Hi, I want a compact, enclosed three-axis CNC milling machine in our catalogue for technical schools, university labs and small workshops. They make front panels, housings and fixtures in aluminium, plastics and wood, mostly with cutters of 6 mm and under. Students will run it, so nobody may reach the cutter while it turns, and it needs its CE mark. Parts should come off nearly dry. It's a premium machine, so accuracy sells it, but cost still counts. Plan on 300 a year.

It should take work up to 450 x 350 mm, 150 mm tall and 50 kg with its fixture. Thin sheet has to be held without clamps in the cutter's way, and trimmed right round and right through. I'd like 0.05 mm on a panel, rapid moves of 25 m/min, and at least 20 tools on board that it changes by itself. Customers own tools with 8 mm shanks. They have a 400 V, 16 A three-phase socket, so stay within 3.5 kW, and dry air at 7 bar. Some will connect an 80 mm extraction hose. The control comes with a 24 inch touch screen with VESA 100 holes.

It must go through an ordinary door, 900 mm wide and 2,000 mm high in the clear, with whatever hangs outside taken off. Carriers bring it on a pallet truck. Set up, it gets a space 1,500 mm wide and 1,600 mm deep, and it must stay under a tonne. We're machine builders with a machining shop and a sheet-metal shop, and castings come from a foundry. We have no presses for drawn panels, and we can't pour concrete.

---

The door and the work size pull against each other, so I start there. Then come the loads. Small cutters need speed: a 6 mm cutter at 40,000 rpm cuts at π x 0.006 x 40,000 = 754 m/min, and a 2 mm one still reaches 251. A bought 2 kW spindle at that speed gives 0.48 N m, which at a 3 mm radius is 160 N. That is small. The heavier duty is moving 50 kg quickly and stopping it.

**A 530 mm table through a 900 mm door**

A table that moves both ways under a single column is the simplest machine. But a 530 mm table with 520 mm of travel sweeps 1,050 mm, wider than the door. A portal that travels over a fixed table fits, but it moves more mass. I estimate about 184 kg for portal and head, against 86 kg for a table with its full load. The head also stands some 1,700 mm high, so the cabin would have to be that tall over the whole travel.

So the portal stands still and the table runs under it, front to back. The front of the cabin can then be a low hood, its top 222 mm above the table, that opens for loading from above. The side walls stand 805 mm apart over their outer faces, and the portal's beam is 786 mm wide.

The ranges are 520, 440 and 220 mm. The work lies on two plates that together cover 500 x 400 mm, and the beam clears them by 175 mm. The tools stand in a bar behind the plates, so part of the table's travel serves to reach them.

Bed and portal need stiffness, damping and seats that stay true. Mineral casting would suit, but we can't pour it. A welded frame needs the same stress relief and machining, and damps less. At 300 a year a pattern is justified, so both are ribbed grey iron, sand-cast. The rail seats are ground, and the second seat lies within 0.01 mm of the first. Six M12 screws and two dowels join them.

**One drive, three times**

Belts are cheap but stretch under the cutter. I use ball screws, 16 mm in diameter. A 5 mm lead would need 5,000 rpm for 25 m/min. A 10 mm lead needs 2,500, within a 3,000 rpm servo motor coupled directly. I set the rapid at 28 m/min, or 2,800 rpm.

At 90 % efficiency, 1.27 N m gives 1.27 x 2π x 0.9 / 0.010 = 718 N, over four times the cutting force. The peak of 3.8 N m gives 2,150 N, or 25 m/s² on 86 kg before the screw's own inertia. All three axes share motor size, bearings and drive housing. Only Z has a brake: 13 kg on the screw needs 0.2 N m, and the brake holds 1.3.

Each axis has two size 20 rails and four preloaded blocks. With the tool at its lowest, 160 N acts 324 mm below the middle of the X rails. That is 52 N m, or 288 N on each pair of blocks 180 mm apart.

Two elastomer buffers stand at each end of travel, and a pair takes 12.8 J. The loaded table brings 0.5 x 86 x 0.467² = 9.4 J, and with screw and rotor I estimate 12.0 J.

Table, carriage and slide are milled aluminium, to keep the moving mass down.

**Holding, cooling and clearing**

Side clamps would stand where the cutter must run, so the sheet is held by vacuum. Twenty segments of 100 x 100 mm can each be shut with a screw. At 0.85 bar, a fully covered segment holds at most 0.085 x 90 x 90 = 690 N, and less where the sheet seals on the lands between the grooves. With a friction of 0.2 that resists at most 138 N sideways, so a part should cover several.

Flood coolant would need a sump and leave parts wet. A metering pump instead sends a little oil to two nozzles at the spindle, from a 5 litre tank on a door in the right wall. Ethanol would leave the parts drier, but its vapour could catch fire under the closed hood. So the oil is one of high flash point, and the tank's plugs are nitrile rubber to suit it. Chips fall past the sides and front of the bed, down 45 degree slopes, into one bin behind the lower front cover.

The electrics stand in a gasketed cabinet with filtered air, behind a bulkhead. Most cables and hoses pass it through membrane plates and reach the head by two energy chains, the table by a third. The spindle is water-cooled, and its labyrinth has sealing air that no valve can shut off.

The cabin's outer sheets are 2 mm steel, laser-cut, folded and rolled, which needs no press tools. The hood's pane is 6 mm polycarbonate, bent hot and bonded into aluminium bars. A solenoid bolt holds the hood until a monitor reports that the spindle stands still. A second lock of the same kind holds the lower front cover.

The hood weighs 26 N m about its pivot when shut. Two gas struts act at 31 mm, and their friction pistons hold another 5. With 350 N each they would lift 21.7 N m and leave a margin of only 0.7 N m, and as they age the hood would drop on hands. So they have 400 N: 2 x 400 x 0.031 + 5 - 26 = 3.8 N m. Near its lowest the hood should therefore stay where it is let go. A loss of 3.8 / 24.8 = 15 % of their force uses that up, so an age for changing them must be set. Fully open it weighs about 13 N m, and the struts hold it up.

**Building it and getting at it**

The stand is welded first, then bed, table, portal and head go on in the open. Walls, bulkhead, front and hood follow, and cabinet, roof and covers close it. The X motor comes out through a hatch in the right wall. The screw nuts are piped to grease nipples within reach. Emptying the bin means undoing two screws on the lower cover, with the machine switched on and the spindle at rest so that its lock opens, which a student will find slower than a drawer.

**Against the brief**

- Work size: met. A 6 mm cutter runs right round the full 500 x 400 mm. Under the beam there is 175 mm, and with the probe lowered and the head at its top, 158 mm. On the rear 25 mm of the plates, work over about 100 mm tall could touch the head at a tool change, so tall work belongs further forward.
- Load of 50 kg: met by the drive. The buffers have only 0.8 J in hand, and only with the motor's torque off. With it on, the peak thrust can add 2,150 x 0.009 = 19.4 J, which makes 31.4 against 12.8, so stronger buffers must be fitted before release.
- Holding thin sheet: to be tested, small parts above all. On a single segment 138 N can't resist the full 160 N, so such parts need tabs or lighter cuts.
- Cutting through: met for the cutter's reach. The collet comes down to 16 mm above the plates, so a cutter that stands out 40 mm could also go right through them and 6 mm into the table. The control therefore takes each cutter's length from the sensor and, over the plates, stops its tip 0.5 mm above them, and over the table's bare rim beside them, 0.5 mm above the rim. The sheet needs a sacrificial layer that lets the vacuum through. It isn't in the model yet, and the hold it leaves must be worked out.
- 0.05 mm: to be tested. First the screws' lead accuracy must be specified, and added up with heat and bending.
- Rapid moves: met, 28 m/min.
- Tools: met, 24 places for 8 mm shanks. Customers' own tools need a stop ring to hang in them, and may reach at most 41 mm below it.
- Nearly dry parts: to be tested. The oil's film on the parts and its effect on the polycarbonate panes must be tested. Its mist under a closed hood still needs a fire assessment, and mist and wood dust must not be run together.
- Guarding and CE: to be tested, including the resistance of the hood's pane, and of the 4 mm side panes and window, to a broken cutter. With lower cover and bin out, an arm could reach up past the bed to the cutter, so the cover has a guard lock like the hood's, near its left edge. With both screws undone, 1 mm of play at that edge and 1 mm at the tongue, 73 mm behind it, let the far edge out by 2 / 73 x 688 = 19 mm, too little for a hand. How far the sheet bends under a pull must be tested too. The tank door has only a magnetic catch: if reach distances show that an arm can get round chute and bin to the cutter, it needs a lock or a baffle. The CE mark also needs a risk assessment and the safety circuit's performance level.
- Supply: 400 V and 7 bar air are met, if the socket has a neutral. Without a limit the 3.5 kW would be missed at full load: spindle, chiller and 24 V supply take 2.6 kW, and three axis motors at full rating would add 1.2, or 3.8 together before the motors' losses. So the control holds spindle and axes to 3.5 - 0.6 = 2.9 kW of input, to be tested.
- Extraction: not met yet. The roof has an 80 mm opening under a cap. A spigot for the 80 mm hose, to go on in the cap's place with the cap's two screws, still has to be drawn.
- Screen: met, VESA 100.
- Door: met. With the terminal lifted off, which means undoing the pendant's lead in the cabinet, its post still makes the machine 885 mm wide. The post's clamp lever must be unscrewed too, as it stands out about 28 mm further. The status light stands 1,914 mm high, which leaves 86 mm for raising the machine onto whatever it rolls on.
- Pallet truck: met to the door. With the feet screwed out, the fork bearers stand 95 mm up. But forks enter from the side and the door is passed lengthwise, so the last metres need roller skates, or forks from the rear. A common truck's forks, 540 mm wide over both and 85 mm high, fit between the feet, 591 mm apart, and under the cross rails, 95 + 25 = 120 mm up. Their reach below the overhanging cabinet and the balance must still be checked.
- Space: met, about 1,320 mm wide and 1,450 mm deep.
- Mass: met. My estimate for the pieces as designed, with both castings in iron, is 825 kg, to be weighed.
- Cost: not costed.

design.py (build123d, millimetres) builds the pieces and their assembly, and ends with product, the parts list, where each made piece names the folder of its shop programs. Its other words: bodies: what moves as one, the first standing still; joins: how the copies of a body hold; joints: a tree, each at 0 in the pose drawn; after: joints that move first; holds_by: the pair that keeps a setting, or hand, or load; stops: copies that meet at the end of a range; loops: pins that close a linkage; couples: gears, screws, belts and cables; springs: their two ends; cables: drawn only; order: each copy with the way it comes from, and how far; show: about six seconds of the product at work; carries: the load of its use; yearly: how many are made in a year; spec: the ratings, loads, sizes and flows of such a product; drives: what moves each axis; tools: tool points with their payload; unit: two parts of one bought reducer or screw; tolerances: datums, sizes and fits that matter, by piece. Part 1 of 6:

FILE: design.py
"""Compact three-axis portal mill: a moving table under a fixed portal, in a sheet-steel cabin."""

import math
from functools import cache

from build123d import *

# The origin is on the floor, in the middle of the front face. Pieces that exist once are drawn from this datum.

RIGHT, LEFT, BACK, FRONT, UP, DOWN = (1, 0, 0), (-1, 0, 0), (0, 1, 0), (0, -1, 0), (0, 0, 1), (0, 0, -1)
CUT, ORIGIN = Mode.SUBTRACT, [(0, 0, 0)]


def grid(xs, ys, zs):
    """Every point with one of these x, y and z."""
    listed = lambda v: v if isinstance(v, (list, tuple, range)) else [v]
    return [(x, y, z) for x in listed(xs) for y in listed(ys) for z in listed(zs)]


def pair(half, middle=0):
    return (middle - half, middle + half)


def row(count, pitch, middle=0):
    return [middle + (k - (count - 1) / 2) * pitch for k in range(count)]


def circle_of(diameter, angles):
    return [(diameter / 2 * cos(a), diameter / 2 * sin(a)) for a in angles]


def shifted(points, way, by):
    return [tuple(Vector(p) + Vector(way) * by) for p in points]


def sided(points, side):
    return [(side * x, *rest) for x, *rest in points]


def both_sides(points):
    return [*points, *sided(points, -1)]


def sin(degrees):
    return math.sin(math.radians(degrees))


def cos(degrees):
    return math.cos(math.radians(degrees))


def tan(degrees):
    return math.tan(math.radians(degrees))


# Threads and their holes
PITCH = {3: 0.5, 4: 0.7, 5: 0.8, 6: 1, 8: 1.25, 10: 1.5, 12: 1.75, 16: 2}
TAP_DRILL = {3: 2.5, 4: 3.3, 5: 4.2, 6: 5, 8: 6.8, 10: 8.5, 12: 10.2, 16: 14}
CLEARANCE = {3: 3.4, 4: 4.5, 5: 5.5, 6: 6.6, 8: 9, 12: 13.5}
COUNTERBORE = {4: 8, 5: 10, 6: 11, 12: 20}
CLINCH_HOLE = {3: 4.2, 4: 5.4, 5: 6.4, 6: 8.7}
PANEL_HOLE = 7  # an M5 screw across bends and welds

# Cabin
HALF_WIDTH, DEPTH, HEIGHT = 402.5, 1290, 1880
SHEET = 2
PANEL = 345  # half the width of the dark front panels
FACET = 7  # the side walls turn in by this angle toward their front edges
CREASE, TOWER_CREASE = 168, 595
TOWER = 485  # the tower's front face
SKIRT, SKIRT_NOTCH = 12, 46
SKIRT_CORNERS = (288, 328, 1054, 1102)
FOOT_RADIUS = 138
COVER_SEAM, SEAM, APRON_TOP, SHOULDER, TOWER_SILL = 579, 796, 939, 1033, 1281
SHOULDER_RADIUS = 70
CROWN_RADIUS, CROWN_ANGLE, CROWN_RUN = 170, 60, 110
CROWN_KNEE = HEIGHT - CROWN_RUN * cos(CROWN_ANGLE)
CROWN_END = TOWER + CROWN_RUN * sin(CROWN_ANGLE)
WALL_TOP = HEIGHT - SHEET
INSIDE = HALF_WIDTH - SHEET
SEAM_FLANGE, REAR_OPENING = 35, 315
SEAM_SCREWS = grid(383, (330, 900, 1230), SEAM - SHEET)  # driven from below
ROOF_SCREWS = grid(383, (640, 940, 1240), HEIGHT)
ROOF_FRONT = 583
BULKHEAD_Y, BULKHEAD_FLANGE, BULKHEAD_NOTCH = 1141, 32, (60, 824)  # between work space and cabinet
BULKHEAD_FEET, BULKHEAD_HEADS = (grid(383, BULKHEAD_Y + 18, z) for z in (SEAM - SHEET, HEIGHT))
VENT_SLOT, VENT_COLUMNS, VENT_ROWS = (46, 13), row(4, 55, 1038), row(14, 21, 294)
LOCK_X, LOWER_LOCK_Z, TOWER_LOCK_Z = 298, 524, 1675
COLLAR_D, COLLAR_HEIGHT, COLLAR_FLOOR, COLLAR_RECESS = 34, 6, 2, 18
JAMB_FLANGE = 62
COVER_ROLL, NOTCH_ANGLE, NOTCH_HALF, NOTCH_FLARE = 72, 43, 276, 1.5  # degrees round the foot; half width, and mm more a degree
STRIP_DEPTH, STRIP_LOW, STRIP_HIGH, STRIP_Z = 14, 622, 747, 688
FASCIA = 2
CONTROL_HOLE = 22.5  # IEC 60947-5-1
VALVE_X, MIST_X, MAIN_SWITCH_X, KEY_X, STOP_X = (-265, -172), -12, 116, 193, 278
CONTROL_X = (*VALVE_X, MIST_X, MAIN_SWITCH_X, KEY_X, STOP_X)
SWITCH_BOX_X, SWITCH_BOX_Z, SWITCH_BOX_REAR, BOX_FLOOR, BOX_WALL = (82, 304), pair(44, STRIP_Z), 96, 2, 3
SWITCH_BOX_SCREWS = grid((SWITCH_BOX_X[0] + 6, SWITCH_BOX_X[1] - 6), SWITCH_BOX_REAR + BOX_WALL, pair(38, STRIP_Z))
SWITCH_GLANDS = {"mains in": (MAIN_SWITCH_X, 35, 13), "mains out": (MAIN_SWITCH_X, 63, 13), "key": (KEY_X, 45, 5), "stop": (STOP_X, 45, 6)}  # x, y and the lead's diameter
STRIP_SCREWS = grid(PANEL - SHEET, 110, (645, 724))  # behind the switch box
APRON_SCREWS = grid(PANEL - SHEET, 28, (830, 905))
PORT_AT, PORT_D, PORT_BORE, PORT_RIM = (20, 700), 130, 80, 14
PORT_SCREWS = [(x, y, 0) for x, y in circle_of(108, (-20, 160))]

# Window, status light
PANE = 4
PANE_HOLE = 5.5  # an M4 screw, with room for the plastic to grow
WINDOW_Y, WINDOW_HALF, WINDOW_LOW, WINDOW_HIGH = 516, 324, 1160, 1308
WINDOW_WING = (PANEL - 3, 1190)  # above the hood bars it reaches the jambs
WINDOW_SCREWS = grid(row(4, 200), WINDOW_Y + PANE, 1297)
LENS_WIDTH, LENS_LOW, LENS_FEET, LENS_HOLE = 16, 1797, (520, 574), 5
LENS_SCREWS = grid(PANEL - LENS_WIDTH, (538, 566), 1815)
LAMP_BOARD, BOARD = (16, 64), 1.6
LAMP_BOARD_AT = (PANEL - LENS_WIDTH / 2 - 1, sum(LENS_FEET) / 2, LENS_LOW - 6 - BOARD)
LAMP_BOARD_SCREWS, LAMP_BOARD_HOLES = grid(LAMP_BOARD_AT[0], LENS_FEET, LAMP_BOARD_AT[2]), grid(0, pair((LENS_FEET[1] - LENS_FEET[0]) / 2), 0)

# Hood
BAR_OUT, BAR_WIDTH, BAR_DEPTH, BAR_RADIUS = 343, 15, 28, 75
BAR_IN = BAR_OUT - BAR_WIDTH
HOOD_FRONT, HOOD_TOP, HOOD_LOW, RAIL_TOP = -3, 1162, 942, 978
HOOD_PANE, PANE_INSET, PANE_GROOVE = 6, 5, 12
PANE_SLOT, BOND_LINE = 7, 0.9  # the pane lies on its slot's inner wall, and the bond fills the outer side
PANE_END, PANE_LIP, GROOVE_END = 514, 32, 468  # the grooves end short of the bars' loaded tails
PANE_PINS = grid(BAR_IN + 4.5, row(4, 115, 272), HOOD_TOP - BAR_DEPTH)  # set screws from below, through holes in the pane
HANDLE_AT, HANDLE_D = (-50, 946), 22
HOOD_RAIL_DEPTH = 24
HOOD_RAIL_SCREWS = grid(BAR_OUT, 15, (950, 964))
PIVOT = (500, 1143)
HOOD_SWING, TAIL, TAIL_RISE, TAIL_HALF = 72, 40, 45, 12
PIN_D, PIN_HEAD, CLIP_GROOVE, STRUT_SHANK, SPACER_BORE = 8, 2.5, (6, 0.8), 12, 12.2
STRUT_X, STRUT_EYE = 368, 8
STRUT_LOW = (PIVOT[0] + TAIL * cos(TAIL_RISE), PIVOT[1] + TAIL * sin(TAIL_RISE))
STRUT_HIGH = (505, 1400)
JAMB_NECK, HINGE_FACE = PIVOT[0] + 17, PANEL + SHEET + 12  # the hinge plate's outer face
LOCK_ARM_Y, LOCK_ARM_LOW, LOCK_ARM_STEP = (474, 512), 974, (5, 1028)  # under that height the arm is thinner, and passes the chip guide's screws
SIDE_PANE_SCREWS = [*grid(BAR_IN - PANE, (120, 275, 425), 1140), (BAR_IN - PANE, 19, 1025), (BAR_IN - PANE, 483, 1045)]
TONGUE_THICK, TONGUE_Z = 3, LOCK_ARM_LOW + 9
TONGUE_SCREWS = grid(BAR_IN - TONGUE_THICK, pair(9, sum(LOCK_ARM_Y) / 2), TONGUE_Z)

# Tank door
DOOR_Y, DOOR_Z, DOOR_GAP = (409, 848), (134, 432), 2.5
DOOR_AXIS = (HALF_WIDTH - 10, DOOR_Y[0] + 9)
DOOR_SWING = 98
DOOR_HINGE_Z, DOOR_SHELF = (160, 278), 165
HINGE_HEIGHT, HINGE_PAD, HINGE_NECK = 13, 4, 24  # the fixed leaf: its pad's thickness, and how far its neck stands in front of the pin
HINGE_POST, HINGE_POST_Z, NOTCH_PLAY = (39, 6), (62, 740), 0.2
GRIP_Y, GRIP_Z, GRIP_DEPTH, GRIP_BACK = (420, 842), (312, 395), 45, 352
GRIP_LIP = 18  # the pocket reaches so far up behind the skin, for the fingertips
TANK_X, TANK_Y, TANK_HEIGHT, TANK_SHEET, TANK_FOOT = (244, 394), (472, 788), 112, 1.5, 24  # 5 litres
DOOR_LIP, ROPE_STUD = 16, (240, 320)
TANK_STUDS = grid(pair(45, sum(TANK_X) / 2), pair(172, sum(TANK_Y) / 2), DOOR_Z[0])
TANK_TOP = DOOR_Z[0] + SHEET + 3 * TANK_SHEET + TANK_HEIGHT
FILLER_Y, LEVEL_Y, TANK_PORT_X = 730, 520, 300

# Terminal: sizes in the plane of the screen, from the middle of its lower edge
SCREEN_TILT = 24
SCREEN = Plane(origin=(597, 150, 891), x_dir=RIGHT, z_dir=(0, -cos(SCREEN_TILT), sin(SCREEN_TILT))).location
SCREEN_SIZE, DISPLAY = (370, 610, 36), (299, 531)
CARRIER_SHEET, CARRIER_HALF = 6, 70
VESA_SCREWS = grid(pair(50), pair(50, SCREEN_SIZE[1] / 2), -SCREEN_SIZE[2] - CARRIER_SHEET)  # VESA 100
PENDANT_AT, PENDANT_DEPTH, PENDANT_WALL, PENDANT_BACK = (268, 112), 36, 3, 5
PENDANT_SHAPE = [(23, 0, 8), (31, 98, 40), (44, 126, 30), (44, 240, 40)]
PENDANT_SCREWS = grid(pair(14), 22, 0) + grid(pair(32), 200, 0)
PENDANT_KNOBS, PENDANT_STOP, PENDANT_GLAND = grid(-20, (122, 147, 172), 0), (0, 212, 0), (0, 0, -17)
PENDANT_HOLE, PENDANT_DRAFT, PENDANT_COLLAR, PANEL_NUT_HEIGHT = 12.5, 1, 10, 3
KEYPAD_TAIL, TAIL_SLOT = (4, 116, 0), (20, 6)  # passes the keypad's eight-way plug, beyond the board's end
HOOK_AT, HOOK_NECK, HOOK_HEAD, HOOK_LIFT = (0, 165, -PENDANT_DEPTH), (8, CARRIER_SHEET + 0.6), (14, 3), 16  # a stud on the pendant's back drops into a keyhole
HOLDER_ARM, HOLDER_TOP = (256, 322), 345
PENDANT_BOARD, PENDANT_BOARD_AT, PENDANT_BOARD_HOLES = (38, 80), (0, 70, -12), grid(0, pair(35), 0)
PENDANT_PLUGS = {"lead": (0, -27), "knobs": (8, 27), "keypad": (0, 19)}
PENDANT_BUTTONS = grid(pair(PENDANT_SHAPE[-1][0]), 172, -19)
POST_Y, POST_WIDTH, POST_X, POST_Z, POST_KNEE = 250, 50, (428, 482), (592, 925), (682, 787)
POST_SCREWS = grid(INSIDE - 40, POST_Y, (730, 770))
SWIVEL_D, SWIVEL_LENGTH, SWIVEL_FLANGE, LEVER_Z = 25, 60, 6, 893
INDEX_HOLE, INDEX_DEPTH, DRILL_POINT = 8.2, 4, 118  # the clamp lever's screw ends in it
ARM_TUBE, ARM_WALL, ARM_RADIUS, POST_RADIUS = 40, 3, 4, 10

# Stand
TUBE, TUBE_WALL, LEG_WALL, TUBE_RADIUS = 60, 4, 5, 6
LEG_X, LEG_Y, LEG_Z = INSIDE - 40 - TUBE / 2, (250, DEPTH - SHEET - TUBE / 2), (62, 677)
PLATE, FOOT_PLATE, FLOOR_SHEET, STAY, VENT_HOLE = 12, 15, 3, 40, 5.5
FOOT_PAD, FOOT_STUD = 20, 100  # screwed out, the feet let a pallet truck under the fork bearers
LOW_RAIL_Z, HIGH_RAIL_Z, BEARER_X = LEG_Z[0] + TUBE / 2, LEG_Z[1] - TUBE / 2, 190
FLOOR_TOP = LEG_Z[0] + TUBE + FLOOR_SHEET
WALL_SCREW_Z, REAR_SCREW_Z = (220, 600), (290, 530)
CHILLER_AT, CHILLER_SIZE = (160, 1060), (340, 250, 310)
AIR_UNIT_AT, VALVE_BLOCK_AT, EJECTOR_AT, CATCH_AT = (-200, 1150), (-200, 1010), (-200, 820), (HALF_WIDTH - DOOR_SHELF - 12, 780)
PUMP_AT, VACUUM_SWITCH_AT = (100, 820), (-50, 870)
CHILLER_SCREWS = grid(pair(120, CHILLER_AT[0]), pair(137, CHILLER_AT[1]), FLOOR_TOP + 3)
UNIT_SCREWS = [(x + dx, y, FLOOR_TOP + 3) for x, y in (AIR_UNIT_AT, VALVE_BLOCK_AT, EJECTOR_AT, PUMP_AT, VACUUM_SWITCH_AT) for dx in pair(62)]
UNIT_SCREWS += grid(CATCH_AT[0], pair(24, CATCH_AT[1]), FLOOR_TOP + 3)
BIN_HALF, BIN_Y, BIN_HEIGHT, THIN_SHEET = 215, (36, 740), 318, 1.5
FORK_BEARER, FORK_BEARER_Y = (50, 25, 3), SKIRT_CORNERS[1:3]  # forks come in from the side, and meet these 9 mm before the walls' edges
PANEL_DUCT, PANEL_DUCT_Y = (100, 50, 2), (110, 760)
DUCT_Z = LEG_Z[1] - TUBE - PANEL_DUCT[1] / 2
MAINS_AT, AIR_INLET_AT, GLAND_HOLE = (-60, 200), (-200, 215), 20.5
TERMINAL_ENTRY, PENDANT_ENTRY = (340, 985), (385, 985)

# Guides: size 20 profile rails and square blocks
RAIL_WIDTH, RAIL_HEIGHT, RAIL_PITCH, RAIL_CLAMP = 20, 17.5, 60, 9
BLOCK_SIZE, BLOCK_HOLES, BLOCK_CLAMP = (77.5, 44, 30), (36, 32), 14.5
RAIL_GROOVE, RAIL_SINK = 20.1, 2
DATUM_EDGE = 3  # each moving plate has a shoulder of this size, against which the blocks of the master rail are pressed
NIPPLE_D, NIPPLE_LENGTH, NIPPLE_HEIGHT = 6, 8, 24
Y_RAIL_HOLES, X_RAIL_HOLES, Z_RAIL_HOLES = 13, 13, 8

# Screw drive, the same on all axes. Along the screw from the drive housing's face, across, and up from the channel's floor
SCREW_D, LEAD, SCREW_HEIGHT = 16, 10, 32
SEAT_HEIGHT = 38
PLATE_HEIGHT = SEAT_HEIGHT + BLOCK_SIZE[2]
CHANNEL, REGISTER, REGISTER_DEPTH = 72, 64.1, 4
HOUSING_SIZE, HOUSING_SCREWS, HOUSING_CLAMP = (72, 64, 66), grid((22, 48), pair(25), 28), 28
BEARING_BORE, BEARING_WIDTH, CAP_SPIGOT, CAP_D, CAP_THICK = 28, 8, 2, 48, 6
CAP_GAP, SHOULDER_WIDTH, LOCK_NUT = 1, 3, 8  # the cap stands off the housing, so that it clamps the outer rings
LOCK_THREAD = (16.5, 28)  # it starts under the second bearing, so that the lock nut clamps the inner rings
CAP_SCREWS, SCREW_PASSAGE = circle_of(38, (45, 135, 225, 315)), 22
COUPLING_ROOM, COUPLING_AT, LEAD_IN = 36, (28, 62), 0.5
MOTOR_SQUARE, MOTOR_SPIGOT, MOTOR_LENGTH, BRAKE_LENGTH = 60, 50, 98, 34
MOTOR_SCREWS = circle_of(70, (45, 135, 225, 315))
END_BLOCK, END_BORE, END_SEAT = 16, 26, 13.5  # the end bearing floats clear of its seat's floor
NUT_HOUSING, NUT_D, NUT_BORE, NUT_FLANGE = (36, 56), 28, 28.5, 10  # the nut floats until it has found the screw's line; its flange is tightened last
NUT_SCREWS = circle_of(38, (0, 45, 135, 180, 225, 315))
NUT_HOUSING_SCREWS, NUT_HOUSING_CLAMP = (8, 21), 10
BRIDGE_SCREWS, BRIDGE_HALF, BRIDGE_ARM, BRIDGE_GAP = (10, 48), 56, (37, 47), 40  # the X nut's housing reaches round the screw's cover
SCREW_COVER_HALF, SCREW_COVER_LOW, SCREW_COVER_ROOM, SCREW_COVER_SCREW = 35.5, 50, 3, 10
BUFFER, BUFFER_D, BUFFER_HEIGHT, BUFFER_ASIDE = 22, 13, 58.5, 16  # each pair gives 9 mm and takes 12.8 J before any metal meets
X_RANGE, Y_RANGE, Z_RANGE = (-160, 360), (-134, 306), (-125, 95)
X_TRAVEL, Y_TRAVEL, Z_TRAVEL = (high - low for low, high in (X_RANGE, Y_RANGE, Z_RANGE))
OVERRUN = 3  # from each limit to its buffers
SERVO_TORQUE, SERVO_PEAK, SCREW_EFFICIENCY, FEED = 1.27, 3.8, 0.9, 28000

# Bed and portal
BED_FOOT, SHIM = 5, 1  # how far the two bearing ribs stand out below; the shims are peeled until all four pads bear
BED_LOW, BED_PARTING, BED_DECK, BED_TOP, BED_PADS = LEG_Z[1] + PLATE + SHIM, 796, 794, 817, 833
BED_PLAN = [(200, 200, 20), (200, 640, 30), (364, 740, 30), (364, 1140, 20)]
DRAFT, STOCK, CAST_CHANNEL, CLAMP_HOLE = 1.5, 3, 88, 9
BED_CLAMPS = grid(pair(160), 300, BED_TOP) + grid(pair(270), 1040, BED_TOP)  # hold the casting while it is machined
Y_RAIL_X, Y_RAIL_MIDDLE, RAIL_PAD = 120, 630, 40
Y_SEAT = BED_PADS - RAIL_SINK
Y_FLOOR = Y_SEAT - SEAT_HEIGHT
BED_BOLTS = grid(pair(132), (398, 948), LEG_Z[1])
PORTAL_BOLTS, PORTAL_DOWELS = grid(pair(331), (823, 878, 933), BED_LOW + 45), grid(pair(331), 850, BED_PADS)
DOWEL_SLOT, DOWEL_SLOT_END = (14, 10.05), BED_PADS + 18
PORTAL_LEG, BEAM_HALF, BEAM_Z, PORTAL_REAR = (302, 360), 393, (1115, 1385), 958
X_SCREW_Z, X_RAIL_SPREAD = 1240, 90

# Table
TABLE_TOP, VACUUM_THICK, TABLE_THICK = 940, 18, 24
TABLE_FACE = TABLE_TOP - VACUUM_THICK
TABLE_LOW = TABLE_FACE - TABLE_THICK
WORK_FRONT, WORK_SIZE = 308, (500, 400)
WORK_Y = WORK_FRONT + WORK_SIZE[1] / 2
TABLE_HALF, TABLE_Y = 265, (WORK_FRONT - 3, WORK_FRONT + 457)
SADDLE_Y, SADDLE_SIZE, SADDLE_THICK, SADDLE_GAP, Y_BLOCK_SPREAD = WORK_Y + 30, (400, 260), 20, 168, 90
SADDLE_LOW = Y_FLOOR + PLATE_HEIGHT
TABLE_SCREWS, TABLE_DOWELS = grid(pair(185), row(3, 60, WORK_Y), TABLE_FACE - 9), grid(pair(185), SADDLE_Y, TABLE_LOW)
GREASER_Y, GREASER_SIZE = SADDLE_Y - 108, (20, 44, 32)  # on the saddle's left side
GREASER_SCREWS = grid(-SADDLE_SIZE[0] / 2 - GREASER_SIZE[0], pair(12, GREASER_Y), SADDLE_LOW + 10)
VACUUM_Y, SEGMENT = pair(WORK_SIZE[1] / 4, WORK_Y), 100
VACUUM_SCREWS, VACUUM_GROOVE = grid(pair(221) + pair(79), pair(71), VACUUM_THICK - 8), (84, 6, 2)  # groove: the square it follows, width, depth
DUCT, SEAL, SEAL_THICK, SEAL_GROOVE = (470, 24, 5), (488, 42, 4), 2, (6, 1.6)
SEGMENT_SCREW, SEGMENT_LIFT = 16, 3  # its length, and how far it stands off the duct's floor when open
FEEDS = grid(226, VACUUM_Y, TABLE_LOW)
MAGAZINE_Y, MAGAZINE_SIZE = WORK_FRONT + 434, (524, 26, 81)
SOCKET_X, SENSOR_X, SOCKET_D, SOCKET_BORE, SOCKET_FLANGE, SENSOR_WAY = row(24, 20, -10), 246, 12, 8.2, 3, 9
MAGAZINE_TOP = TABLE_FACE + MAGAZINE_SIZE[2]
MAGAZINE_SHELF, MAGAZINE_SLOT = 16, (22, 20.5)  # height and depth of the slot behind, where the sockets snap in and chips fall out
STOP_RING, TOOL_SHANK, TOOL_REACH = 6, 20, 34  # the ring, and the tool above and below it
MAGAZINE_SCREWS = grid((-220, -80, 80, 220), MAGAZINE_Y, TABLE_LOW + 9)
WAY_COVER_HALF, WAY_COVER_Y, WAY_COVER_TOP = 162, (234, 1090), 894
WAY_COVER_SCREWS = grid(pair(Y_RAIL_X), (WAY_COVER_Y[0] - 15, WAY_COVER_Y[1] + 15), BED_PADS + SHEET)

# Chips fall past both sides of the bed and its front, and down slopes of 45 degrees into one bin
GUIDE_IN, GUIDE_LOW, GUIDE_TOP, GUIDE_FRONT, GUIDE_REAR = 205, 450, 1020, 48, 722
GUIDE_KNEE = GUIDE_LOW + PANEL - GUIDE_IN
CHUTE_Y, FRONT_CHUTE_Y = (LEG_Y[0] + TUBE / 2 + THIN_SHEET, 731), (42, 217)
GUIDE_SCREWS, CHUTE_SCREW = grid(PANEL - THIN_SHEET, (90, 330, 660), 985), (LEG_X, CHUTE_Y[0], WALL_SCREW_Z[1])
RIDGE_X, RIDGE_HALF = (224, PANEL - 2), 32
TRAY_IN, TRAY_REAR, TRAY_RIM = WAY_COVER_HALF - 3.5, BULKHEAD_Y - 1, 22
TRAY_SCREWS = grid(182, (260, 620, 1060), BED_TOP + THIN_SHEET)
LOCK_SIZE, LOCK_FRONT, LOCK_Z = 40, LOCK_ARM_Y[1] + 8, (810, 1000)
HOOD_LOCK_SCREWS = grid(-PANEL + THIN_SHEET + LOCK_SIZE, LOCK_FRONT + LOCK_SIZE / 2, (830, 950))
LOCK_LEAD = (-PANEL + THIN_SHEET, LOCK_FRONT + LOCK_SIZE / 2, 890)
COVER_LOCK = (-THIN_SHEET, 47 - LOCK_FRONT, -540)  # from the hood's lock to the lower cover's, which is the same
COVER_LOCK_SCREWS, COVER_TONGUE_SCREWS = shifted(HOOD_LOCK_SCREWS, COVER_LOCK, 1), shifted(sided(TONGUE_SCREWS, -1), COVER_LOCK, 1)
COVER_LOCK_LEAD = shifted([LOCK_LEAD], COVER_LOCK, 1)[0]

# Head. The collet comes down to 16 mm above the vacuum plates, so any cutter that stands out further cuts through.
# Whatever comes lower than the tools in the magazine stays within 27 mm behind the spindle's axis, so the cutter can go right round the plates.
HEAD_X, SPINDLE_Y, COLLET_Z = -100, 610, 1081
SPINDLE_D, NOSE_D, NOSE_Z, SPINDLE_TOP = 62, 40, (1115, 1152), 1330
SLIDE_FACE, SLIDE_THICK, SLIDE_HALF, SLIDE_Z = SPINDLE_Y + 45, 20, 80, (1165, 1475)
Z_SEAT = SLIDE_FACE + SLIDE_THICK + BLOCK_SIZE[2]
Z_FLOOR = Z_SEAT + SEAT_HEIGHT
CARRIAGE_HALF, CARRIAGE_Z, CARRIAGE_BACK = 95, (1120, 1580), Z_FLOOR + 20
X_SEAT = CARRIAGE_BACK + BLOCK_SIZE[2]
X_FLOOR = X_SEAT + SEAT_HEIGHT
PORTAL_FRONT = X_SEAT + 5
PORTAL_CLAMPS = grid(pair(276), PORTAL_FRONT, pair(55, X_SCREW_Z))  # hold the casting while it is machined
X_BLOCK_SPREAD, X_NUT_OFFSET = 60, -74
HATCH_AT, HATCH_OPENING, HATCH_RIM = (X_FLOOR - SCREW_HEIGHT - 7, X_SCREW_Z), (88, 74), 18  # the X motor comes out here, behind the screen
HATCH_SCREWS = grid(HALF_WIDTH + SHEET, *[pair((size + HATCH_RIM) / 2, middle) for size, middle in zip(HATCH_OPENING, HATCH_AT)])
Z_RAIL_SPREAD, Z_NUT, Z_BLOCK_SPREAD = 55, 1360, 61
GREASE_POINT, GREASE_POINT_BODY, GREASE_POINT_PORT = (HEAD_X - 71, SLIDE_FACE + SLIDE_THICK, Z_NUT), (10, 11), 7  # the Z nut's nipple, behind the slide's left edge
X_GREASE_POINT = (HEAD_X - CARRIAGE_HALF, Z_SEAT + 10, X_SCREW_Z + 60)  # the X nut's nipple, on the carriage's left side
CLAMP_Z, CLAMP_HEIGHT, CLAMP_HALF, CLAMP_WALL, CLAMP_SLIT = (1165, 1210), 30, 74, 11, 2
CLAMP_SCREWS_X, CLAMP_DOWELS_X, CLAMP_CAP_SCREWS = pair(46) + pair(19), pair(62), grid(pair(47), -18, pair(7, CLAMP_HEIGHT / 2))
HEAD_COVER_FRONT, HEAD_COVER_Z = 555, (1205, 1450)
CHIN_HEIGHT, CHIN_SETBACK = 41, 10  # the foot of the cover's front slopes back
HEAD_COVER_SCREWS = both_sides(grid(SLIDE_HALF + THIN_SHEET, SLIDE_FACE + SLIDE_THICK / 2, (1232, 1330, 1428)))
RING_HEIGHT, RING_BORE, NOZZLES = 14, NOSE_D + 0.05, grid(pair(34), 14, 0)
RING_SCREW, HOSE_HOLE = (0, -NOSE_D / 2 - 8, RING_HEIGHT / 2), 7
PROBE_PIVOT, PROBE_OFFSET, PROBE_DROP, PROBE_Y = (58, 1150), 28, 80, -51  # from the spindle's axis
ACTUATOR_SIZE, ACTUATOR_Y, CAMERA_AT, ARM_THICK = 30, (-42, 26), (-58, 14), 12
ARM_SCREW, PROBE_SEAT = (0, 0, 11), (-PROBE_OFFSET, 0, -PROBE_DROP)
ACTUATOR_SCREWS = grid(PROBE_PIVOT[0] + 2, (8, 20), CLAMP_HEIGHT - 12)
# The actuator presses a hardened pin in the arm against a crossed one in the seat, and that sets the probe's place; about the pivot
ARM_PIN, SEAT_PIN, SEAT_THICK = (0, -ARM_THICK / 2, -32), (6, -37.5, -ACTUATOR_SIZE / 2), 12
PRESS_HOLE = 5.97  # reamed under size for these 6 m6 pins
SEAT_SCREWS = grid(SEAT_PIN[0], (-2, 16), SEAT_PIN[2] - SEAT_THICK)
TROUGH_SCREWS = grid(pair(250), X_SEAT - RAIL_SINK - SHEET, 1366)
TROUGH_TOP = BEAM_Z[1] + 7

# Energy chains: outer width and height, the height of the middle line over an end bracket's seat, and the bend radius
CHAINS = {"X": (60, 32, 20, 75), "Z": (48, 32, 20, 75), "Y": (32, 18, (TABLE_LOW - BED_TOP - THIN_SHEET) / 2 - 28, 28)}
CHAIN_END, CHAIN_WALL, CHAIN_SCREWS = 24, 4, grid(0, pair(7), 4)
X_CHAIN_Y, Z_CHAIN_X, Y_CHAIN_X, SHELF_TOP = 880, HEAD_X - 56, FEEDS[0][0], TROUGH_TOP + 2 * CHAINS["X"][3]
# The fixed and the moving end bracket: x points toward the bend, z away from the seat
CHAIN_ENDS = {"X": [Plane(at, RIGHT, UP).location for at in ((0, X_CHAIN_Y, TROUGH_TOP), (HEAD_X + 5, X_CHAIN_Y, SHELF_TOP))],
              "Z": [Plane((Z_CHAIN_X, CARRIAGE_BACK + SHEET, 1612), UP, BACK).location, Plane((Z_CHAIN_X, SLIDE_FACE, SLIDE_Z[1] - CHAIN_END / 2), UP, FRONT).location],
              "Y": [Plane((Y_CHAIN_X, 798, BED_TOP + THIN_SHEET), BACK, UP).location, Plane((Y_CHAIN_X, 712, TABLE_LOW), BACK, DOWN).location]}
CHAIN_STRAIGHT = {"X": 280, "Z": 296, "Y": 236}  # both straight runs together, enough for the whole stroke
BRACKET_SCREWS = grid(pair(80, HEAD_X), CARRIAGE_BACK + SHEET, SHELF_TOP + 22)

# Cabinet
CABINET_HALF, CABINET_Y, CABINET_Z, CABINET_LIP = 311, (1150, 1380), (830, 1850), 350
END_LIP, GASKET, GASKET_GAP = 20, 3, 2
CABINET_SCREWS = grid(333, DEPTH + SHEET, (900, 1340, 1780))
CABINET_COVER_SCREWS = grid(333, DEPTH + 2 * SHEET + GASKET_GAP, row(4, 314, 1340))
MOUNT_Y = CABINET_Y[0] + SHEET
SERVO_DRIVES, SERVO_DRIVE_SIZE = [(x, 1620) for x in (-240, -175, -110)], (50, 150, 170)
INVERTER_AT, INVERTER_SIZE = (30, 1620), (120, 170, 200)
COMPUTER_AT, COMPUTER_SIZE = (-150, 1350), (230, 70, 160)
FILTER_AT, FILTER_SIZE = (220, 1080), (50, 85, 190)
RESISTOR_AT, RESISTOR_SIZE = (150, 1620), (50, 60, 170)
DIN_RAIL_AT, DIN_RAIL_LENGTH = (-40, 1080), 460
IO_BOARD_AT, IO_BOARD, IO_BOARD_HOLES, STANDOFF = (150, 1350), (140, 90), (130, 80), 8
IO_PLUGS = {name: (u, v) for v, names in ((36, ("supply", "bus", "fan", "lamp", "pump", "valves")), (-36, ("raised", "lowered", "level", "pressure", "front", "rear")))
            for name, u in zip(names, row(6, 19))}
# Earth studs: where each is pressed in, the way it points, the way its lug lies, and the sheet's thickness
EARTH_STUDS = {"Cabinet": ((150, CABINET_Y[0], 1000), BACK, RIGHT, SHEET), "Cabinet cover": ((120, CABINET_Y[1], 1160), FRONT, LEFT, SHEET),
               "Control panel": ((30, STRIP_DEPTH, STRIP_Z), BACK, RIGHT, SHEET), "Floor plate": ((-40, 1130, FLOOR_TOP - FLOOR_SHEET), UP, BACK, FLOOR_SHEET),
               "Rear cover": ((-180, DEPTH + SHEET, 730), FRONT, RIGHT, SHEET),
               **{f"{hand} {part} wall": ((side * 380, DEPTH, z), FRONT, DOWN, SHEET) for hand, side in (("Right", 1), ("Left", -1)) for part, z in (("lower", 724), ("upper", 900))}}
WASHER, LUG, LUG_REACH = 0.6, 0.8, 16
FAN_AT, OUTLET_AT, FAN_SIZE, FAN_HOLES, FILTER_THICK = (200, 1620), (-180, 960), 120, 105, 8
TOP_ENTRY, FLOOR_ENTRY, ENTRY, ENTRY_PITCH = (-150, 1483), (-10, 1195), (270, 44), 16
HOSE_ENTRY, TABLE_ENTRY, SMALL_ENTRY = (-338, TOP_ENTRY[1]), (340, 875), (60, 44)
WALL_UNITS = [*[(at, SERVO_DRIVE_SIZE) for at in SERVO_DRIVES], (INVERTER_AT, INVERTER_SIZE), (RESISTOR_AT, RESISTOR_SIZE), (COMPUTER_AT, COMPUTER_SIZE), (FILTER_AT, FILTER_SIZE)]
MOUNT_SCREWS = [(x, MOUNT_Y + 3, z + dz) for (x, z), size in WALL_UNITS for dz in pair(size[2] / 2 + 9)]
DIN_RAIL_SCREWS = grid(pair(DIN_RAIL_LENGTH / 2 - 12, DIN_RAIL_AT[0]), MOUNT_Y + 1, DIN_RAIL_AT[1])
IO_BOARD_SCREWS = grid(pair(IO_BOARD_HOLES[0] / 2), pair(IO_BOARD_HOLES[1] / 2), 0)
IO_BOARD_POSTS = grid(pair(IO_BOARD_HOLES[0] / 2, IO_BOARD_AT[0]), CABINET_Y[0], pair(IO_BOARD_HOLES[1] / 2, IO_BOARD_AT[1]))
FAN_SCREWS, OUTLET_SCREWS = (grid(pair(FAN_HOLES / 2, x), CABINET_Y[1], pair(FAN_HOLES / 2, z)) for x, z in (FAN_AT, OUTLET_AT))

# The three drives' own frames: x runs along the screw toward the motor, z from the channel's floor toward the moving plate
REACH = OVERRUN + BUFFER + NUT_HOUSING[0] / 2
Y_DRIVE = Plane((0, SADDLE_Y + Y_RANGE[1] + REACH, Y_FLOOR), BACK, UP).location
X_DRIVE = Plane((HEAD_X + X_NUT_OFFSET + X_RANGE[1] + REACH, X_FLOOR, X_SCREW_Z), RIGHT, FRONT).location
Z_DRIVE = Plane((HEAD_X, Z_FLOOR, Z_NUT + Z_RANGE[1] + REACH), UP, FRONT).location
DRIVES = {"Y": (Y_DRIVE, Y_TRAVEL, Y_RANGE), "X": (X_DRIVE, X_TRAVEL, X_RANGE), "Z": (Z_DRIVE, Z_TRAVEL, Z_RANGE)}
# Rails: holes, their middle along the drive, and half their spread; blocks: their middle from the nut, and half their spread
RAILS = {"Y": (Y_RAIL_HOLES, Y_RAIL_MIDDLE - Y_DRIVE.position.Y, Y_RAIL_X), "X": (X_RAIL_HOLES, -X_DRIVE.position.X, X_RAIL_SPREAD),
         "Z": (Z_RAIL_HOLES, sum(CARRIAGE_Z) / 2 - Z_DRIVE.position.Z, Z_RAIL_SPREAD)}
BLOCKS = {"Y": (0, Y_BLOCK_SPREAD), "X": (-X_NUT_OFFSET, X_BLOCK_SPREAD), "Z": (0, Z_BLOCK_SPREAD)}


def placed(place, points):
    return [tuple((place * Pos(p)).position) for p in points]


def turned_with(place, way):
    return tuple(round(v, 6) for v in (place * Pos(way)).position - place.position)


def nut_along(axis):
    """The middle of the nut housing, along its drive."""
    return -REACH - DRIVES[axis][2][1]


def end_along(axis):
    """The end block's inner face, along its drive."""
    return -2 * REACH - DRIVES[axis][1]


def rail_holes(axis, height):
    count, middle, spread = RAILS[axis]
    return placed(DRIVES[axis][0], grid(row(count, RAIL_PITCH, middle), pair(spread), height))


def block_places(axis):
    middle, spread = BLOCKS[axis]
    return grid(pair(spread, nut_along(axis) + middle), pair(RAILS[axis][2]), SEAT_HEIGHT)


def block_holes(axis, height):
    return placed(DRIVES[axis][0], [p for u, v, _ in block_places(axis) for p in grid(pair(BLOCK_HOLES[0] / 2, u), pair(BLOCK_HOLES[1] / 2, v), height)])


def nut_housing_holes(axis, height):
    along, aside = BRIDGE_SCREWS if axis == "X" else NUT_HOUSING_SCREWS
    return placed(DRIVES[axis][0], grid(pair(along, nut_along(axis)), pair(aside), height))


def chain_holes(axis, end, under=0):
    """Where the screws of a chain's fixed (0) or moving (1) end go into its seat."""
    return placed(CHAIN_ENDS[axis][end], shifted(CHAIN_SCREWS, DOWN, CHAIN_WALL + under))


def datum_side(axis):
    """Across the drive: the outer side of the master rail's blocks."""
    return RAILS[axis][2] + BLOCK_SIZE[1] / 2


def drive_holes(axis, height):
    ends = grid(end_along(axis) - END_BLOCK / 2, pair(HOUSING_SCREWS[1][1]), height)
    return placed(DRIVES[axis][0], [(u, v, height) for u, v, _ in HOUSING_SCREWS] + ends)


# ---------------------------------------------------------------- Sketches and features


def outline(corners):
    """A face through corners (u, v), or (u, v, radius) where they are rounded."""
    points, spans = [Vector(*c[:2]) for c in corners], []
    for k, corner in enumerate(corners):
        here, radius = points[k], corner[2] if len(corner) > 2 else 0
        before, after = (points[k - 1] - here).normalized(), (points[(k + 1) % len(points)] - here).normalized()
        half = before.get_angle(after) / 2
        run, rise = (radius / tan(half), radius / sin(half) - radius) if radius else (0, 0)
        spans.append((here + before * run, here + (before + after).normalized() * rise if radius else None, here + after * run))
    edges = []
    for (start, middle, end), following in zip(spans, spans[1:] + spans[:1]):
        edges += [Edge.make_three_point_arc(start, middle, end)] if middle is not None else []
        edges += [Edge.make_line(end, following[0])] if (end - following[0]).length > 1e-6 else []
    return Face(Wire(edges))


def rectangle(us, vs, radius=0):
    return [(us[0], vs[0], radius), (us[1], vs[0], radius), (us[1], vs[1], radius), (us[0], vs[1], radius)]


def symmetric(right_half):
    return [*right_half, *[(-c[0], *c[1:]) for c in reversed(right_half)]]


def sketch_plane(axis, at):
    return {"X": Plane.YZ.offset(at), "Y": Plane.XZ.offset(-at), "Z": Plane.XY.offset(at)}[axis]


def sketch_on(axis, at, corners):
    """The outline square to an axis. Its corners are (y, z) on X, (x, z) on Y and (x, y) on Z."""
    return sketch_plane(axis, at) * outline(corners)


def prism(axis, span, corners, mode=Mode.ADD):
    extrude(sketch_on(axis, span[0], corners), amount=span[1] - span[0], dir={"X": RIGHT, "Y": BACK, "Z": UP}[axis], mode=mode)


def drafted(axis, span, corners, draft=DRAFT):
    """A prism with a foundry's draft: it narrows from the first end of its span to the second."""
    face = outline(corners if outline(corners).normal_at().Z > 0 else corners[::-1])
    solid = extrude(face, amount=abs(span[1] - span[0]), taper=draft, mode=Mode.PRIVATE)
    add(sketch_plane(axis, span[0]) * (solid if (span[1] > span[0]) != (axis == "Y") else solid.mirror(Plane.XY)))


def blend_pads(casting, axis, level, radius=2):
    """Rounds the inside corners where pads rise from a face."""
    deck = [face for face in casting.faces().filter_by(getattr(Axis, axis)) if abs(getattr(face.center(), axis) - level) < 0.01]
    fillet([edge for face in deck for wire in face.inner_wires() for edge in wire.edges()], radius)


def cast_pocket(axis, span, corners, radius=6):
    """A pocket from its mouth to its floor, with draft and a rounded floor."""
    with BuildPart() as sand:
        drafted(axis, span, corners, 2)
        fillet(sand.edges().group_by(getattr(Axis, axis))[-1 if span[1] > span[0] else 0], radius)
    add(sand.part, mode=CUT)


def block(xs, ys, zs, mode=Mode.ADD):
    with Locations((sum(xs) / 2, sum(ys) / 2, sum(zs) / 2)):
        Box(abs(xs[1] - xs[0]), abs(ys[1] - ys[0]), abs(zs[1] - zs[0]), mode=mode)


def bosses(points, way, diameter, length, mode=Mode.ADD):
    with Locations(*[Plane(p, z_dir=way) for p in points]):
        Cylinder(diameter / 2, length, align=(Align.CENTER, Align.CENTER, Align.MIN), mode=mode)


def holes(points, way, diameter, depth):
    bosses(points, way, diameter, depth, CUT)


def tapped(points, way, size, depth):
    """Blind threads, with the tap drill's hole three pitches deeper."""
    holes(points, way, size, depth)
    holes(points, way, TAP_DRILL[size], depth + math.ceil(3 * PITCH[size]))


def counterbored(points, way, size, sink, depth):
    holes(points, way, COUNTERBORE[size], sink)
    holes(points, way, CLEARANCE[size], depth)


def lead_in(points, way, diameter, size=LEAD_IN):
    with Locations(*[Plane(p, z_dir=way) for p in points]):
        Cone(diameter / 2 + size, diameter / 2 - size, 2 * size, align=(Align.CENTER, Align.CENTER, Align.MIN), mode=CUT)


def turned(corners, mode=Mode.ADD):
    """A section of (radius, z) corners, revolved about Z."""
    revolve(Plane.XZ * outline(corners), Axis.Z, mode=mode)


def slots(axis, span, centres, size, radius):
    extrude([sketch_on(axis, span[0], rectangle(pair(size[0] / 2, u), pair(size[1] / 2, v), radius)) for u, v in centres],
            amount=span[1] - span[0], dir={"X": RIGHT, "Y": BACK, "Z": UP}[axis], mode=CUT)


def sheet_section(corners, t):
    """The section of a bent sheet, from the face that lies outside its first bend. A bend has an inner radius of t, unless its corner gives that face's radius."""
    points = [Vector(*c[:2]) for c in corners]
    ways = [(b - a).normalized() for a, b in zip(points, points[1:])]
    turns = [math.copysign(1, a.cross(b).Z) for a, b in zip(ways, ways[1:])]
    inward = [Vector(-w.Y, w.X) * turns[0] for w in ways]
    near, far = [corners[0][:2]], [tuple(points[0] + inward[0] * t)[:2]]
    for corner, here, turn, a, b in zip(corners[1:], points[1:], turns, inward, inward[1:]):
        outer = turn == turns[0]
        radius = corner[2] if len(corner) > 2 else 2 * t if outer else t
        near.append((here.X, here.Y, radius))
        far.append((*tuple(here + (a + b) * (t / (1 + a.dot(b))))[:2], radius - t if outer else radius + t))
    return [*near, corners[-1][:2], tuple(points[-1] + inward[-1] * t)[:2], *reversed(far)]


def folded(axis, span, corners, t=SHEET):
    prism(axis, span, sheet_section(corners, t))


def flange(start, end, back, out, length, t=SHEET):
    """Bends a flange off the edge from start to end of a sheet's outer face, with a relief at each end. back points into the sheet, out along the flange."""
    across, run = Vector(back).cross(Vector(out)), Vector(end) - Vector(start)
    plane = Plane(start if run.dot(across) > 0 else end, x_dir=back, z_dir=across)
    extrude(plane.offset(-t) * outline(rectangle((-t, 2.5 * t), (0, 2.5 * t))), amount=run.length + 2 * t, dir=across, mode=CUT)
    extrude(plane * outline(sheet_section([(3 * t, 0), (0, 0), (0, length)], t)), amount=run.length, dir=across)


def left_hand(shape):
    with BuildPart() as left:
        add(shape.mirror(Plane.YZ))
    return left.part


# ---------------------------------------------------------------- Cabin


def facet_x(y, crease):
    return HALF_WIDTH - (crease - y) * tan(FACET)


def wall_plan(front, crease):
    return [(facet_x(front - 3, crease), front - 3), (HALF_WIDTH, crease), (HALF_WIDTH, DEPTH), (REAR_OPENING, DEPTH)]


def behind_facet(front, crease, rear):
    """All that lies outside a side wall's inner face, seen from above."""
    inset = SHEET / cos(FACET)
    return [(facet_x(front - 5, crease) - inset, front - 5), (HALF_WIDTH - inset, crease), (HALF_WIDTH - inset, rear), (HALF_WIDTH + 5, rear), (HALF_WIDTH + 5, front - 5)]


def crown(inset=0):
    """The tower's front line from its knee to its top."""
    knee = CROWN_KNEE - inset * tan(CROWN_ANGLE / 2)
    return [(TOWER + inset, knee, CROWN_RADIUS - inset), (CROWN_END + inset * cos(CROWN_ANGLE), HEIGHT - inset * sin(CROWN_ANGLE))]


def earth_hole(sheet):
    point, way, _, thickness = EARTH_STUDS[sheet]
    holes([point], way, 5, thickness)


@cache
def lower_wall():
    with BuildPart() as wall:
        folded("Z", (SKIRT, SEAM - 0.5), wall_plan(0, CREASE))
        prism("X", (PANEL, HALF_WIDTH + 1), [(0, SEAM), (0, SKIRT, FOOT_RADIUS), (FOOT_RADIUS, SKIRT), (FOOT_RADIUS, 0), (-9, 0), (-9, SEAM)], CUT)
        a, b, c, d = SKIRT_CORNERS
        prism("X", (INSIDE - 1, HALF_WIDTH + 1), [(a, 0), (a, SKIRT), (b, SKIRT_NOTCH, 12), (c, SKIRT_NOTCH, 12), (d, SKIRT), (d, 0)], CUT)
        flange((HALF_WIDTH, CREASE + 8, SEAM), (HALF_WIDTH, DEPTH - 9, SEAM), DOWN, LEFT, SEAM_FLANGE)
        slots("X", (INSIDE, HALF_WIDTH), [(y, z) for y in VENT_COLUMNS for z in VENT_ROWS], VENT_SLOT, 2)
        holes(SEAM_SCREWS + BULKHEAD_FEET, UP, PANEL_HOLE, SHEET)
        holes(grid(LEG_X, DEPTH, WALL_SCREW_Z + REAR_SCREW_Z), FRONT, PANEL_HOLE, SHEET)
        earth_hole("Right lower wall")
    return wall.part


def make_right_lower_wall():
    with BuildPart() as wall:
        add(lower_wall())
        prism("X", (INSIDE, HALF_WIDTH), rectangle((DOOR_Y[0] - DOOR_GAP, DOOR_Y[1] + DOOR_GAP), (DOOR_Z[0] - DOOR_GAP, DOOR_Z[1] + DOOR_GAP), 2), CUT)
        holes(shifted(POST_SCREWS, RIGHT, 40), RIGHT, 10, SHEET)
    return wall.part


def make_left_lower_wall():
    return left_hand(lower_wall())


@cache
def make_right_lower_trim():
    with BuildPart() as trim:
        folded("X", (PANEL, HALF_WIDTH), [(0, SEAM - 0.5), (0, SKIRT, FOOT_RADIUS), (CREASE - 4, SKIRT)])
        prism("Z", (0, SEAM), behind_facet(0, CREASE, CREASE + 9), CUT)
    return trim.part


def make_left_lower_trim():
    return left_hand(make_right_lower_trim())


@cache
def make_right_lower_jamb():
    """The inner cheek of the lower trim. It carries the control panel and the lower cover, and is screwed to the front leg."""
    rear, inset = LEG_Y[0] - TUBE / 2, SHEET
    with BuildPart() as jamb:
        prism("X", (PANEL, PANEL + SHEET), [(inset, SEAM - 0.5), (inset, SKIRT + inset, FOOT_RADIUS - inset), (rear - 1, SKIRT + inset), (rear - 1, SEAM - 0.5)])
        flange((PANEL + SHEET, rear, WALL_SCREW_Z[0] - 30), (PANEL + SHEET, rear, WALL_SCREW_Z[1] + 30), FRONT, LEFT, 30)
        flange((PANEL + SHEET, SHEET, LOWER_LOCK_Z - 30), (PANEL + SHEET, SHEET, LOWER_LOCK_Z + 40), BACK, LEFT, JAMB_FLANGE)
        holes(grid(LEG_X, rear, WALL_SCREW_Z), FRONT, PANEL_HOLE, SHEET)
        holes([(LOCK_X, SHEET, LOWER_LOCK_Z)], BACK, CLINCH_HOLE[6], SHEET)
        holes(shifted(STRIP_SCREWS, RIGHT, SHEET), RIGHT, CLINCH_HOLE[5], SHEET)
    return jamb.part


def make_left_lower_jamb():
    with BuildPart() as jamb:
        add(left_hand(make_right_lower_jamb()))
        holes([(-PANEL, y, z) for _, y, z in COVER_LOCK_SCREWS], LEFT, CLINCH_HOLE[5], SHEET)
        holes([COVER_LOCK_LEAD], LEFT, 18, SHEET)
    return jamb.part


@cache
def upper_wall():
    with BuildPart() as wall:
        folded("Z", (SHOULDER + SHEET, WALL_TOP), wall_plan(TOWER, TOWER_CREASE))
        prism("X", (PANEL, HALF_WIDTH + 1), [(TOWER, SHOULDER), *crown(), (CROWN_END, HEIGHT + 5), (TOWER - 9, HEIGHT + 5), (TOWER - 9, SHOULDER)], CUT)
        folded("Z", (SHOULDER, SHOULDER + SHEET), [(HALF_WIDTH, TOWER_CREASE + 4), (HALF_WIDTH, DEPTH), (REAR_OPENING, DEPTH)])
        folded("Z", (SEAM + 0.5, SHOULDER), wall_plan(0, CREASE))
        prism("X", (PANEL, HALF_WIDTH + 1), [(0, SEAM), (0, SHOULDER, SHOULDER_RADIUS), (SHOULDER_RADIUS, SHOULDER), (SHOULDER_RADIUS, SHOULDER + 5), (-9, SHOULDER + 5), (-9, SEAM)], CUT)
        flange((HALF_WIDTH, CREASE + 8, SEAM), (HALF_WIDTH, DEPTH - 9, SEAM), UP, LEFT, SEAM_FLANGE)
        flange((HALF_WIDTH, TOWER_CREASE + 8, WALL_TOP), (HALF_WIDTH, DEPTH - 9, WALL_TOP), DOWN, LEFT, SEAM_FLANGE)
        holes(shifted(SEAM_SCREWS, UP, SHEET), UP, CLINCH_HOLE[5], SHEET)
        holes(shifted(BULKHEAD_FEET, UP, SHEET) + shifted(BULKHEAD_HEADS, DOWN, 2 * SHEET), UP, PANEL_HOLE, SHEET)
        holes(shifted(ROOF_SCREWS, DOWN, SHEET), DOWN, CLINCH_HOLE[5], SHEET)
        holes([(x, DEPTH, z) for x, _, z in CABINET_SCREWS + CABINET_COVER_SCREWS], FRONT, CLINCH_HOLE[5], SHEET)
        earth_hole("Right upper wall")
    return wall.part


def make_right_upper_wall():
    with BuildPart() as wall:
        add(upper_wall())
        holes([(HALF_WIDTH, *TERMINAL_ENTRY)], LEFT, GLAND_HOLE, SHEET)
        holes([(HALF_WIDTH, *PENDANT_ENTRY)], LEFT, PENDANT_HOLE, SHEET)
        slots("X", (INSIDE, HALF_WIDTH), [HATCH_AT], HATCH_OPENING, 6)
        holes(shifted(HATCH_SCREWS, LEFT, SHEET), LEFT, CLINCH_HOLE[5], SHEET)
    return wall.part


def make_motor_hatch():
    with BuildPart() as hatch:
        prism("X", (HALF_WIDTH, HALF_WIDTH + SHEET), rectangle(*[pair(size / 2 + HATCH_RIM, middle) for size, middle in zip(HATCH_OPENING, HATCH_AT)], 9))
        holes(HATCH_SCREWS, LEFT, 6, SHEET)
    return hatch.part


def make_left_upper_wall():
    return left_hand(upper_wall())


@cache
def make_right_shoulder_trim():
    """It runs on inside the tower and folds down there, to shut the room between jamb and wall against chips."""
    rear = GUIDE_REAR + SHEET
    with BuildPart() as trim:
        folded("X", (PANEL, HALF_WIDTH), [(0, SEAM + 0.5), (0, SHOULDER, SHOULDER_RADIUS), (rear, SHOULDER), (rear, SEAM + 5)])
        prism("Z", (SEAM, SHOULDER + 1), behind_facet(0, CREASE, rear + 1), CUT)
        block((PANEL - 1, PANEL + SHEET), (TOWER + SHEET, rear + 1), (SEAM, SHOULDER + 1), CUT)
    return trim.part


def make_left_shoulder_trim():
    return left_hand(make_right_shoulder_trim())

@cache
def make_right_tower_trim():
    with BuildPart() as trim:
        folded("X", (PANEL, HALF_WIDTH), [(TOWER, SHOULDER), *crown()])
        prism("Z", (SHOULDER, HEIGHT + 1), behind_facet(TOWER, TOWER_CREASE, TOWER_CREASE + 9), CUT)
    return trim.part


def make_left_tower_trim():
    return left_hand(make_right_tower_trim())


@cache
def upper_jamb():
    """The inner cheek of shoulder and tower trim. It carries the apron, the chip guide, the hood and the tower cover."""
    inset, neck, ear = SHEET, JAMB_NECK, JAMB_NECK + 33
    with BuildPart() as jamb:
        prism("X", (PANEL, PANEL + SHEET), [
            (inset, SEAM + 0.5), (inset, SHOULDER - inset, SHOULDER_RADIUS - inset), (TOWER + inset, SHOULDER - inset), *crown(inset),
            (crown(inset)[1][0], LENS_LOW - 20), (ear, LENS_LOW - 60), (ear, STRUT_HIGH[1] - 20, 10), (neck, STRUT_HIGH[1] - 70, 10),
            (neck, SHOULDER - inset, 10), (GUIDE_REAR, SHOULDER - inset, 3), (GUIDE_REAR, SEAM + 0.5)])
        flange((PANEL + SHEET, TOWER + SHEET, WINDOW_HIGH + 12), (PANEL + SHEET, TOWER + SHEET, TOWER_LOCK_Z + 40), BACK, LEFT, JAMB_FLANGE)
        holes([(LOCK_X, TOWER + SHEET, TOWER_LOCK_Z)], BACK, CLINCH_HOLE[6], SHEET)
        holes([(PANEL, y, z) for _, y, z in APRON_SCREWS + GUIDE_SCREWS], RIGHT, CLINCH_HOLE[5], SHEET)
        holes([(PANEL, *PIVOT)], RIGHT, PIN_D + 1, SHEET)
    return jamb.part


def make_right_upper_jamb():
    with BuildPart() as jamb:
        add(upper_jamb())
        holes(shifted(LENS_SCREWS, RIGHT, LENS_WIDTH), RIGHT, CLINCH_HOLE[4], SHEET)
    return jamb.part


def make_left_upper_jamb():
    with BuildPart() as jamb:
        add(left_hand(upper_jamb()))
        holes([(-PANEL, y, z) for _, y, z in HOOD_LOCK_SCREWS], LEFT, CLINCH_HOLE[5], SHEET)
        holes([LOCK_LEAD], LEFT, 18, 2 * SHEET)
    return jamb.part


def make_lower_cover():
    centre = Vector(0, FOOT_RADIUS, SKIRT + FOOT_RADIUS)
    run = FOOT_RADIUS * tan(COVER_ROLL / 2)
    knee = centre.Z - run
    with BuildPart() as cover:
        folded("X", pair(PANEL - 1), [(20, COVER_SEAM - 1), (0, COVER_SEAM - 1), (0, knee, FOOT_RADIUS), ((run + 4) * sin(COVER_ROLL), knee - (run + 4) * cos(COVER_ROLL))])
        notch = [Pos(centre) * Rot(angle, 0, 0) * outline(rectangle(pair(NOTCH_HALF + NOTCH_FLARE * (angle - NOTCH_ANGLE)), pair(8, -FOOT_RADIUS))) for angle in range(NOTCH_ANGLE, COVER_ROLL + 9, 8)]
        loft(notch, mode=CUT)
        holes(grid(pair(LOCK_X), 0, LOWER_LOCK_Z), BACK, 9, SHEET)
    return cover.part


def make_tongue_block():
    """Welded behind the lower cover, it carries the tongue that the cover's guard lock holds."""
    x, _, z = COVER_TONGUE_SCREWS[0]
    with BuildPart() as part:
        block((x - TONGUE_THICK - 10, x - TONGUE_THICK), (SHEET, 37), pair(10, z))
        holes(shifted(COVER_TONGUE_SCREWS, LEFT, TONGUE_THICK), LEFT, 5, 10)
    return part.part


def make_control_panel():
    with BuildPart() as panel:
        folded("X", pair(PANEL - 1), [(24, SEAM - 0.5), (0, SEAM - 0.5), (STRIP_DEPTH, STRIP_HIGH), (STRIP_DEPTH, STRIP_LOW), (0, COVER_SEAM + 0.5), (20, COVER_SEAM + 0.5)])
        for side, back in ((1, LEFT), (-1, RIGHT)):
            flange((side * PANEL, STRIP_DEPTH, STRIP_LOW + 8), (side * PANEL, STRIP_DEPTH, STRIP_HIGH - 8), back, BACK, STRIP_SCREWS[0][1] + 10 - STRIP_DEPTH)
        holes(grid(CONTROL_X, STRIP_DEPTH, STRIP_Z), BACK, CONTROL_HOLE, SHEET)
        earth_hole("Control panel")
        holes([(-PANEL, y, z) for _, y, z in STRIP_SCREWS], RIGHT, 6, 2 * PANEL)
    return panel.part


def make_fascia():
    with BuildPart() as fascia:
        prism("Y", (STRIP_DEPTH - FASCIA, STRIP_DEPTH), rectangle(pair(PANEL - 1), (STRIP_LOW + 1, STRIP_HIGH - 1), 1))
        holes(grid(CONTROL_X, STRIP_DEPTH, STRIP_Z), FRONT, CONTROL_HOLE, FASCIA)
    return fascia.part


def make_apron():
    """Its sloping back sheds chips past the controls, into the bin."""
    with BuildPart() as apron:
        folded("X", pair(PANEL - SHEET), [(24, SEAM + 0.5), (0, SEAM + 0.5), (0, APRON_TOP), (44, APRON_TOP), (130, APRON_TOP - 80)])
        for side, back in ((1, LEFT), (-1, RIGHT)):
            flange((side * PANEL, 0, SEAM + 9), (side * PANEL, 0, APRON_TOP - 9), back, BACK, 40)
        holes([(-PANEL, y, z) for _, y, z in APRON_SCREWS], RIGHT, PANEL_HOLE, 2 * PANEL)
    return apron.part


def make_tower_cover():
    centre = Vector(0, TOWER + CROWN_RADIUS, CROWN_KNEE - CROWN_RADIUS * tan(CROWN_ANGLE / 2))
    with BuildPart() as cover:
        folded("X", pair(PANEL - 1), [(WINDOW_Y, WINDOW_HIGH), (WINDOW_Y, TOWER_SILL), (TOWER, TOWER_SILL), *crown()])
        prism("X", (PANEL - LENS_WIDTH - 1, PANEL), [(centre.Y, centre.Z), (centre.Y - 200 * cos(23), centre.Z + 200 * sin(23)), (TOWER, HEIGHT + 20), (centre.Y, HEIGHT + 20)], CUT)  # for the lens
        holes(grid(pair(LOCK_X), TOWER, TOWER_LOCK_Z), BACK, 9, SHEET)
        holes(shifted(WINDOW_SCREWS, FRONT, PANE), FRONT, CLINCH_HOLE[4], SHEET)
    return cover.part


def make_lock_collar():
    with BuildPart() as collar:
        turned([(CLEARANCE[6] / 2, 0), (COLLAR_D / 2, 0), (COLLAR_D / 2, COLLAR_HEIGHT - 2), (COLLAR_D / 2 - 2, COLLAR_HEIGHT),
                (COLLAR_RECESS / 2, COLLAR_HEIGHT), (COLLAR_RECESS / 2, COLLAR_FLOOR), (CLEARANCE[6] / 2, COLLAR_FLOOR)])
    return collar.part


def make_window():
    with BuildPart() as window:
        prism("Y", (WINDOW_Y, WINDOW_Y + PANE), symmetric([(WINDOW_HALF, WINDOW_LOW, 4), (WINDOW_HALF, WINDOW_WING[1], 4), (*WINDOW_WING, 4), (WINDOW_WING[0], WINDOW_HIGH, 4)]))
        holes(WINDOW_SCREWS, FRONT, PANE_HOLE, PANE)
    return window.part


def port_screws(z):
    return [(PORT_AT[0] + x, PORT_AT[1] + y, z) for x, y, _ in PORT_SCREWS]
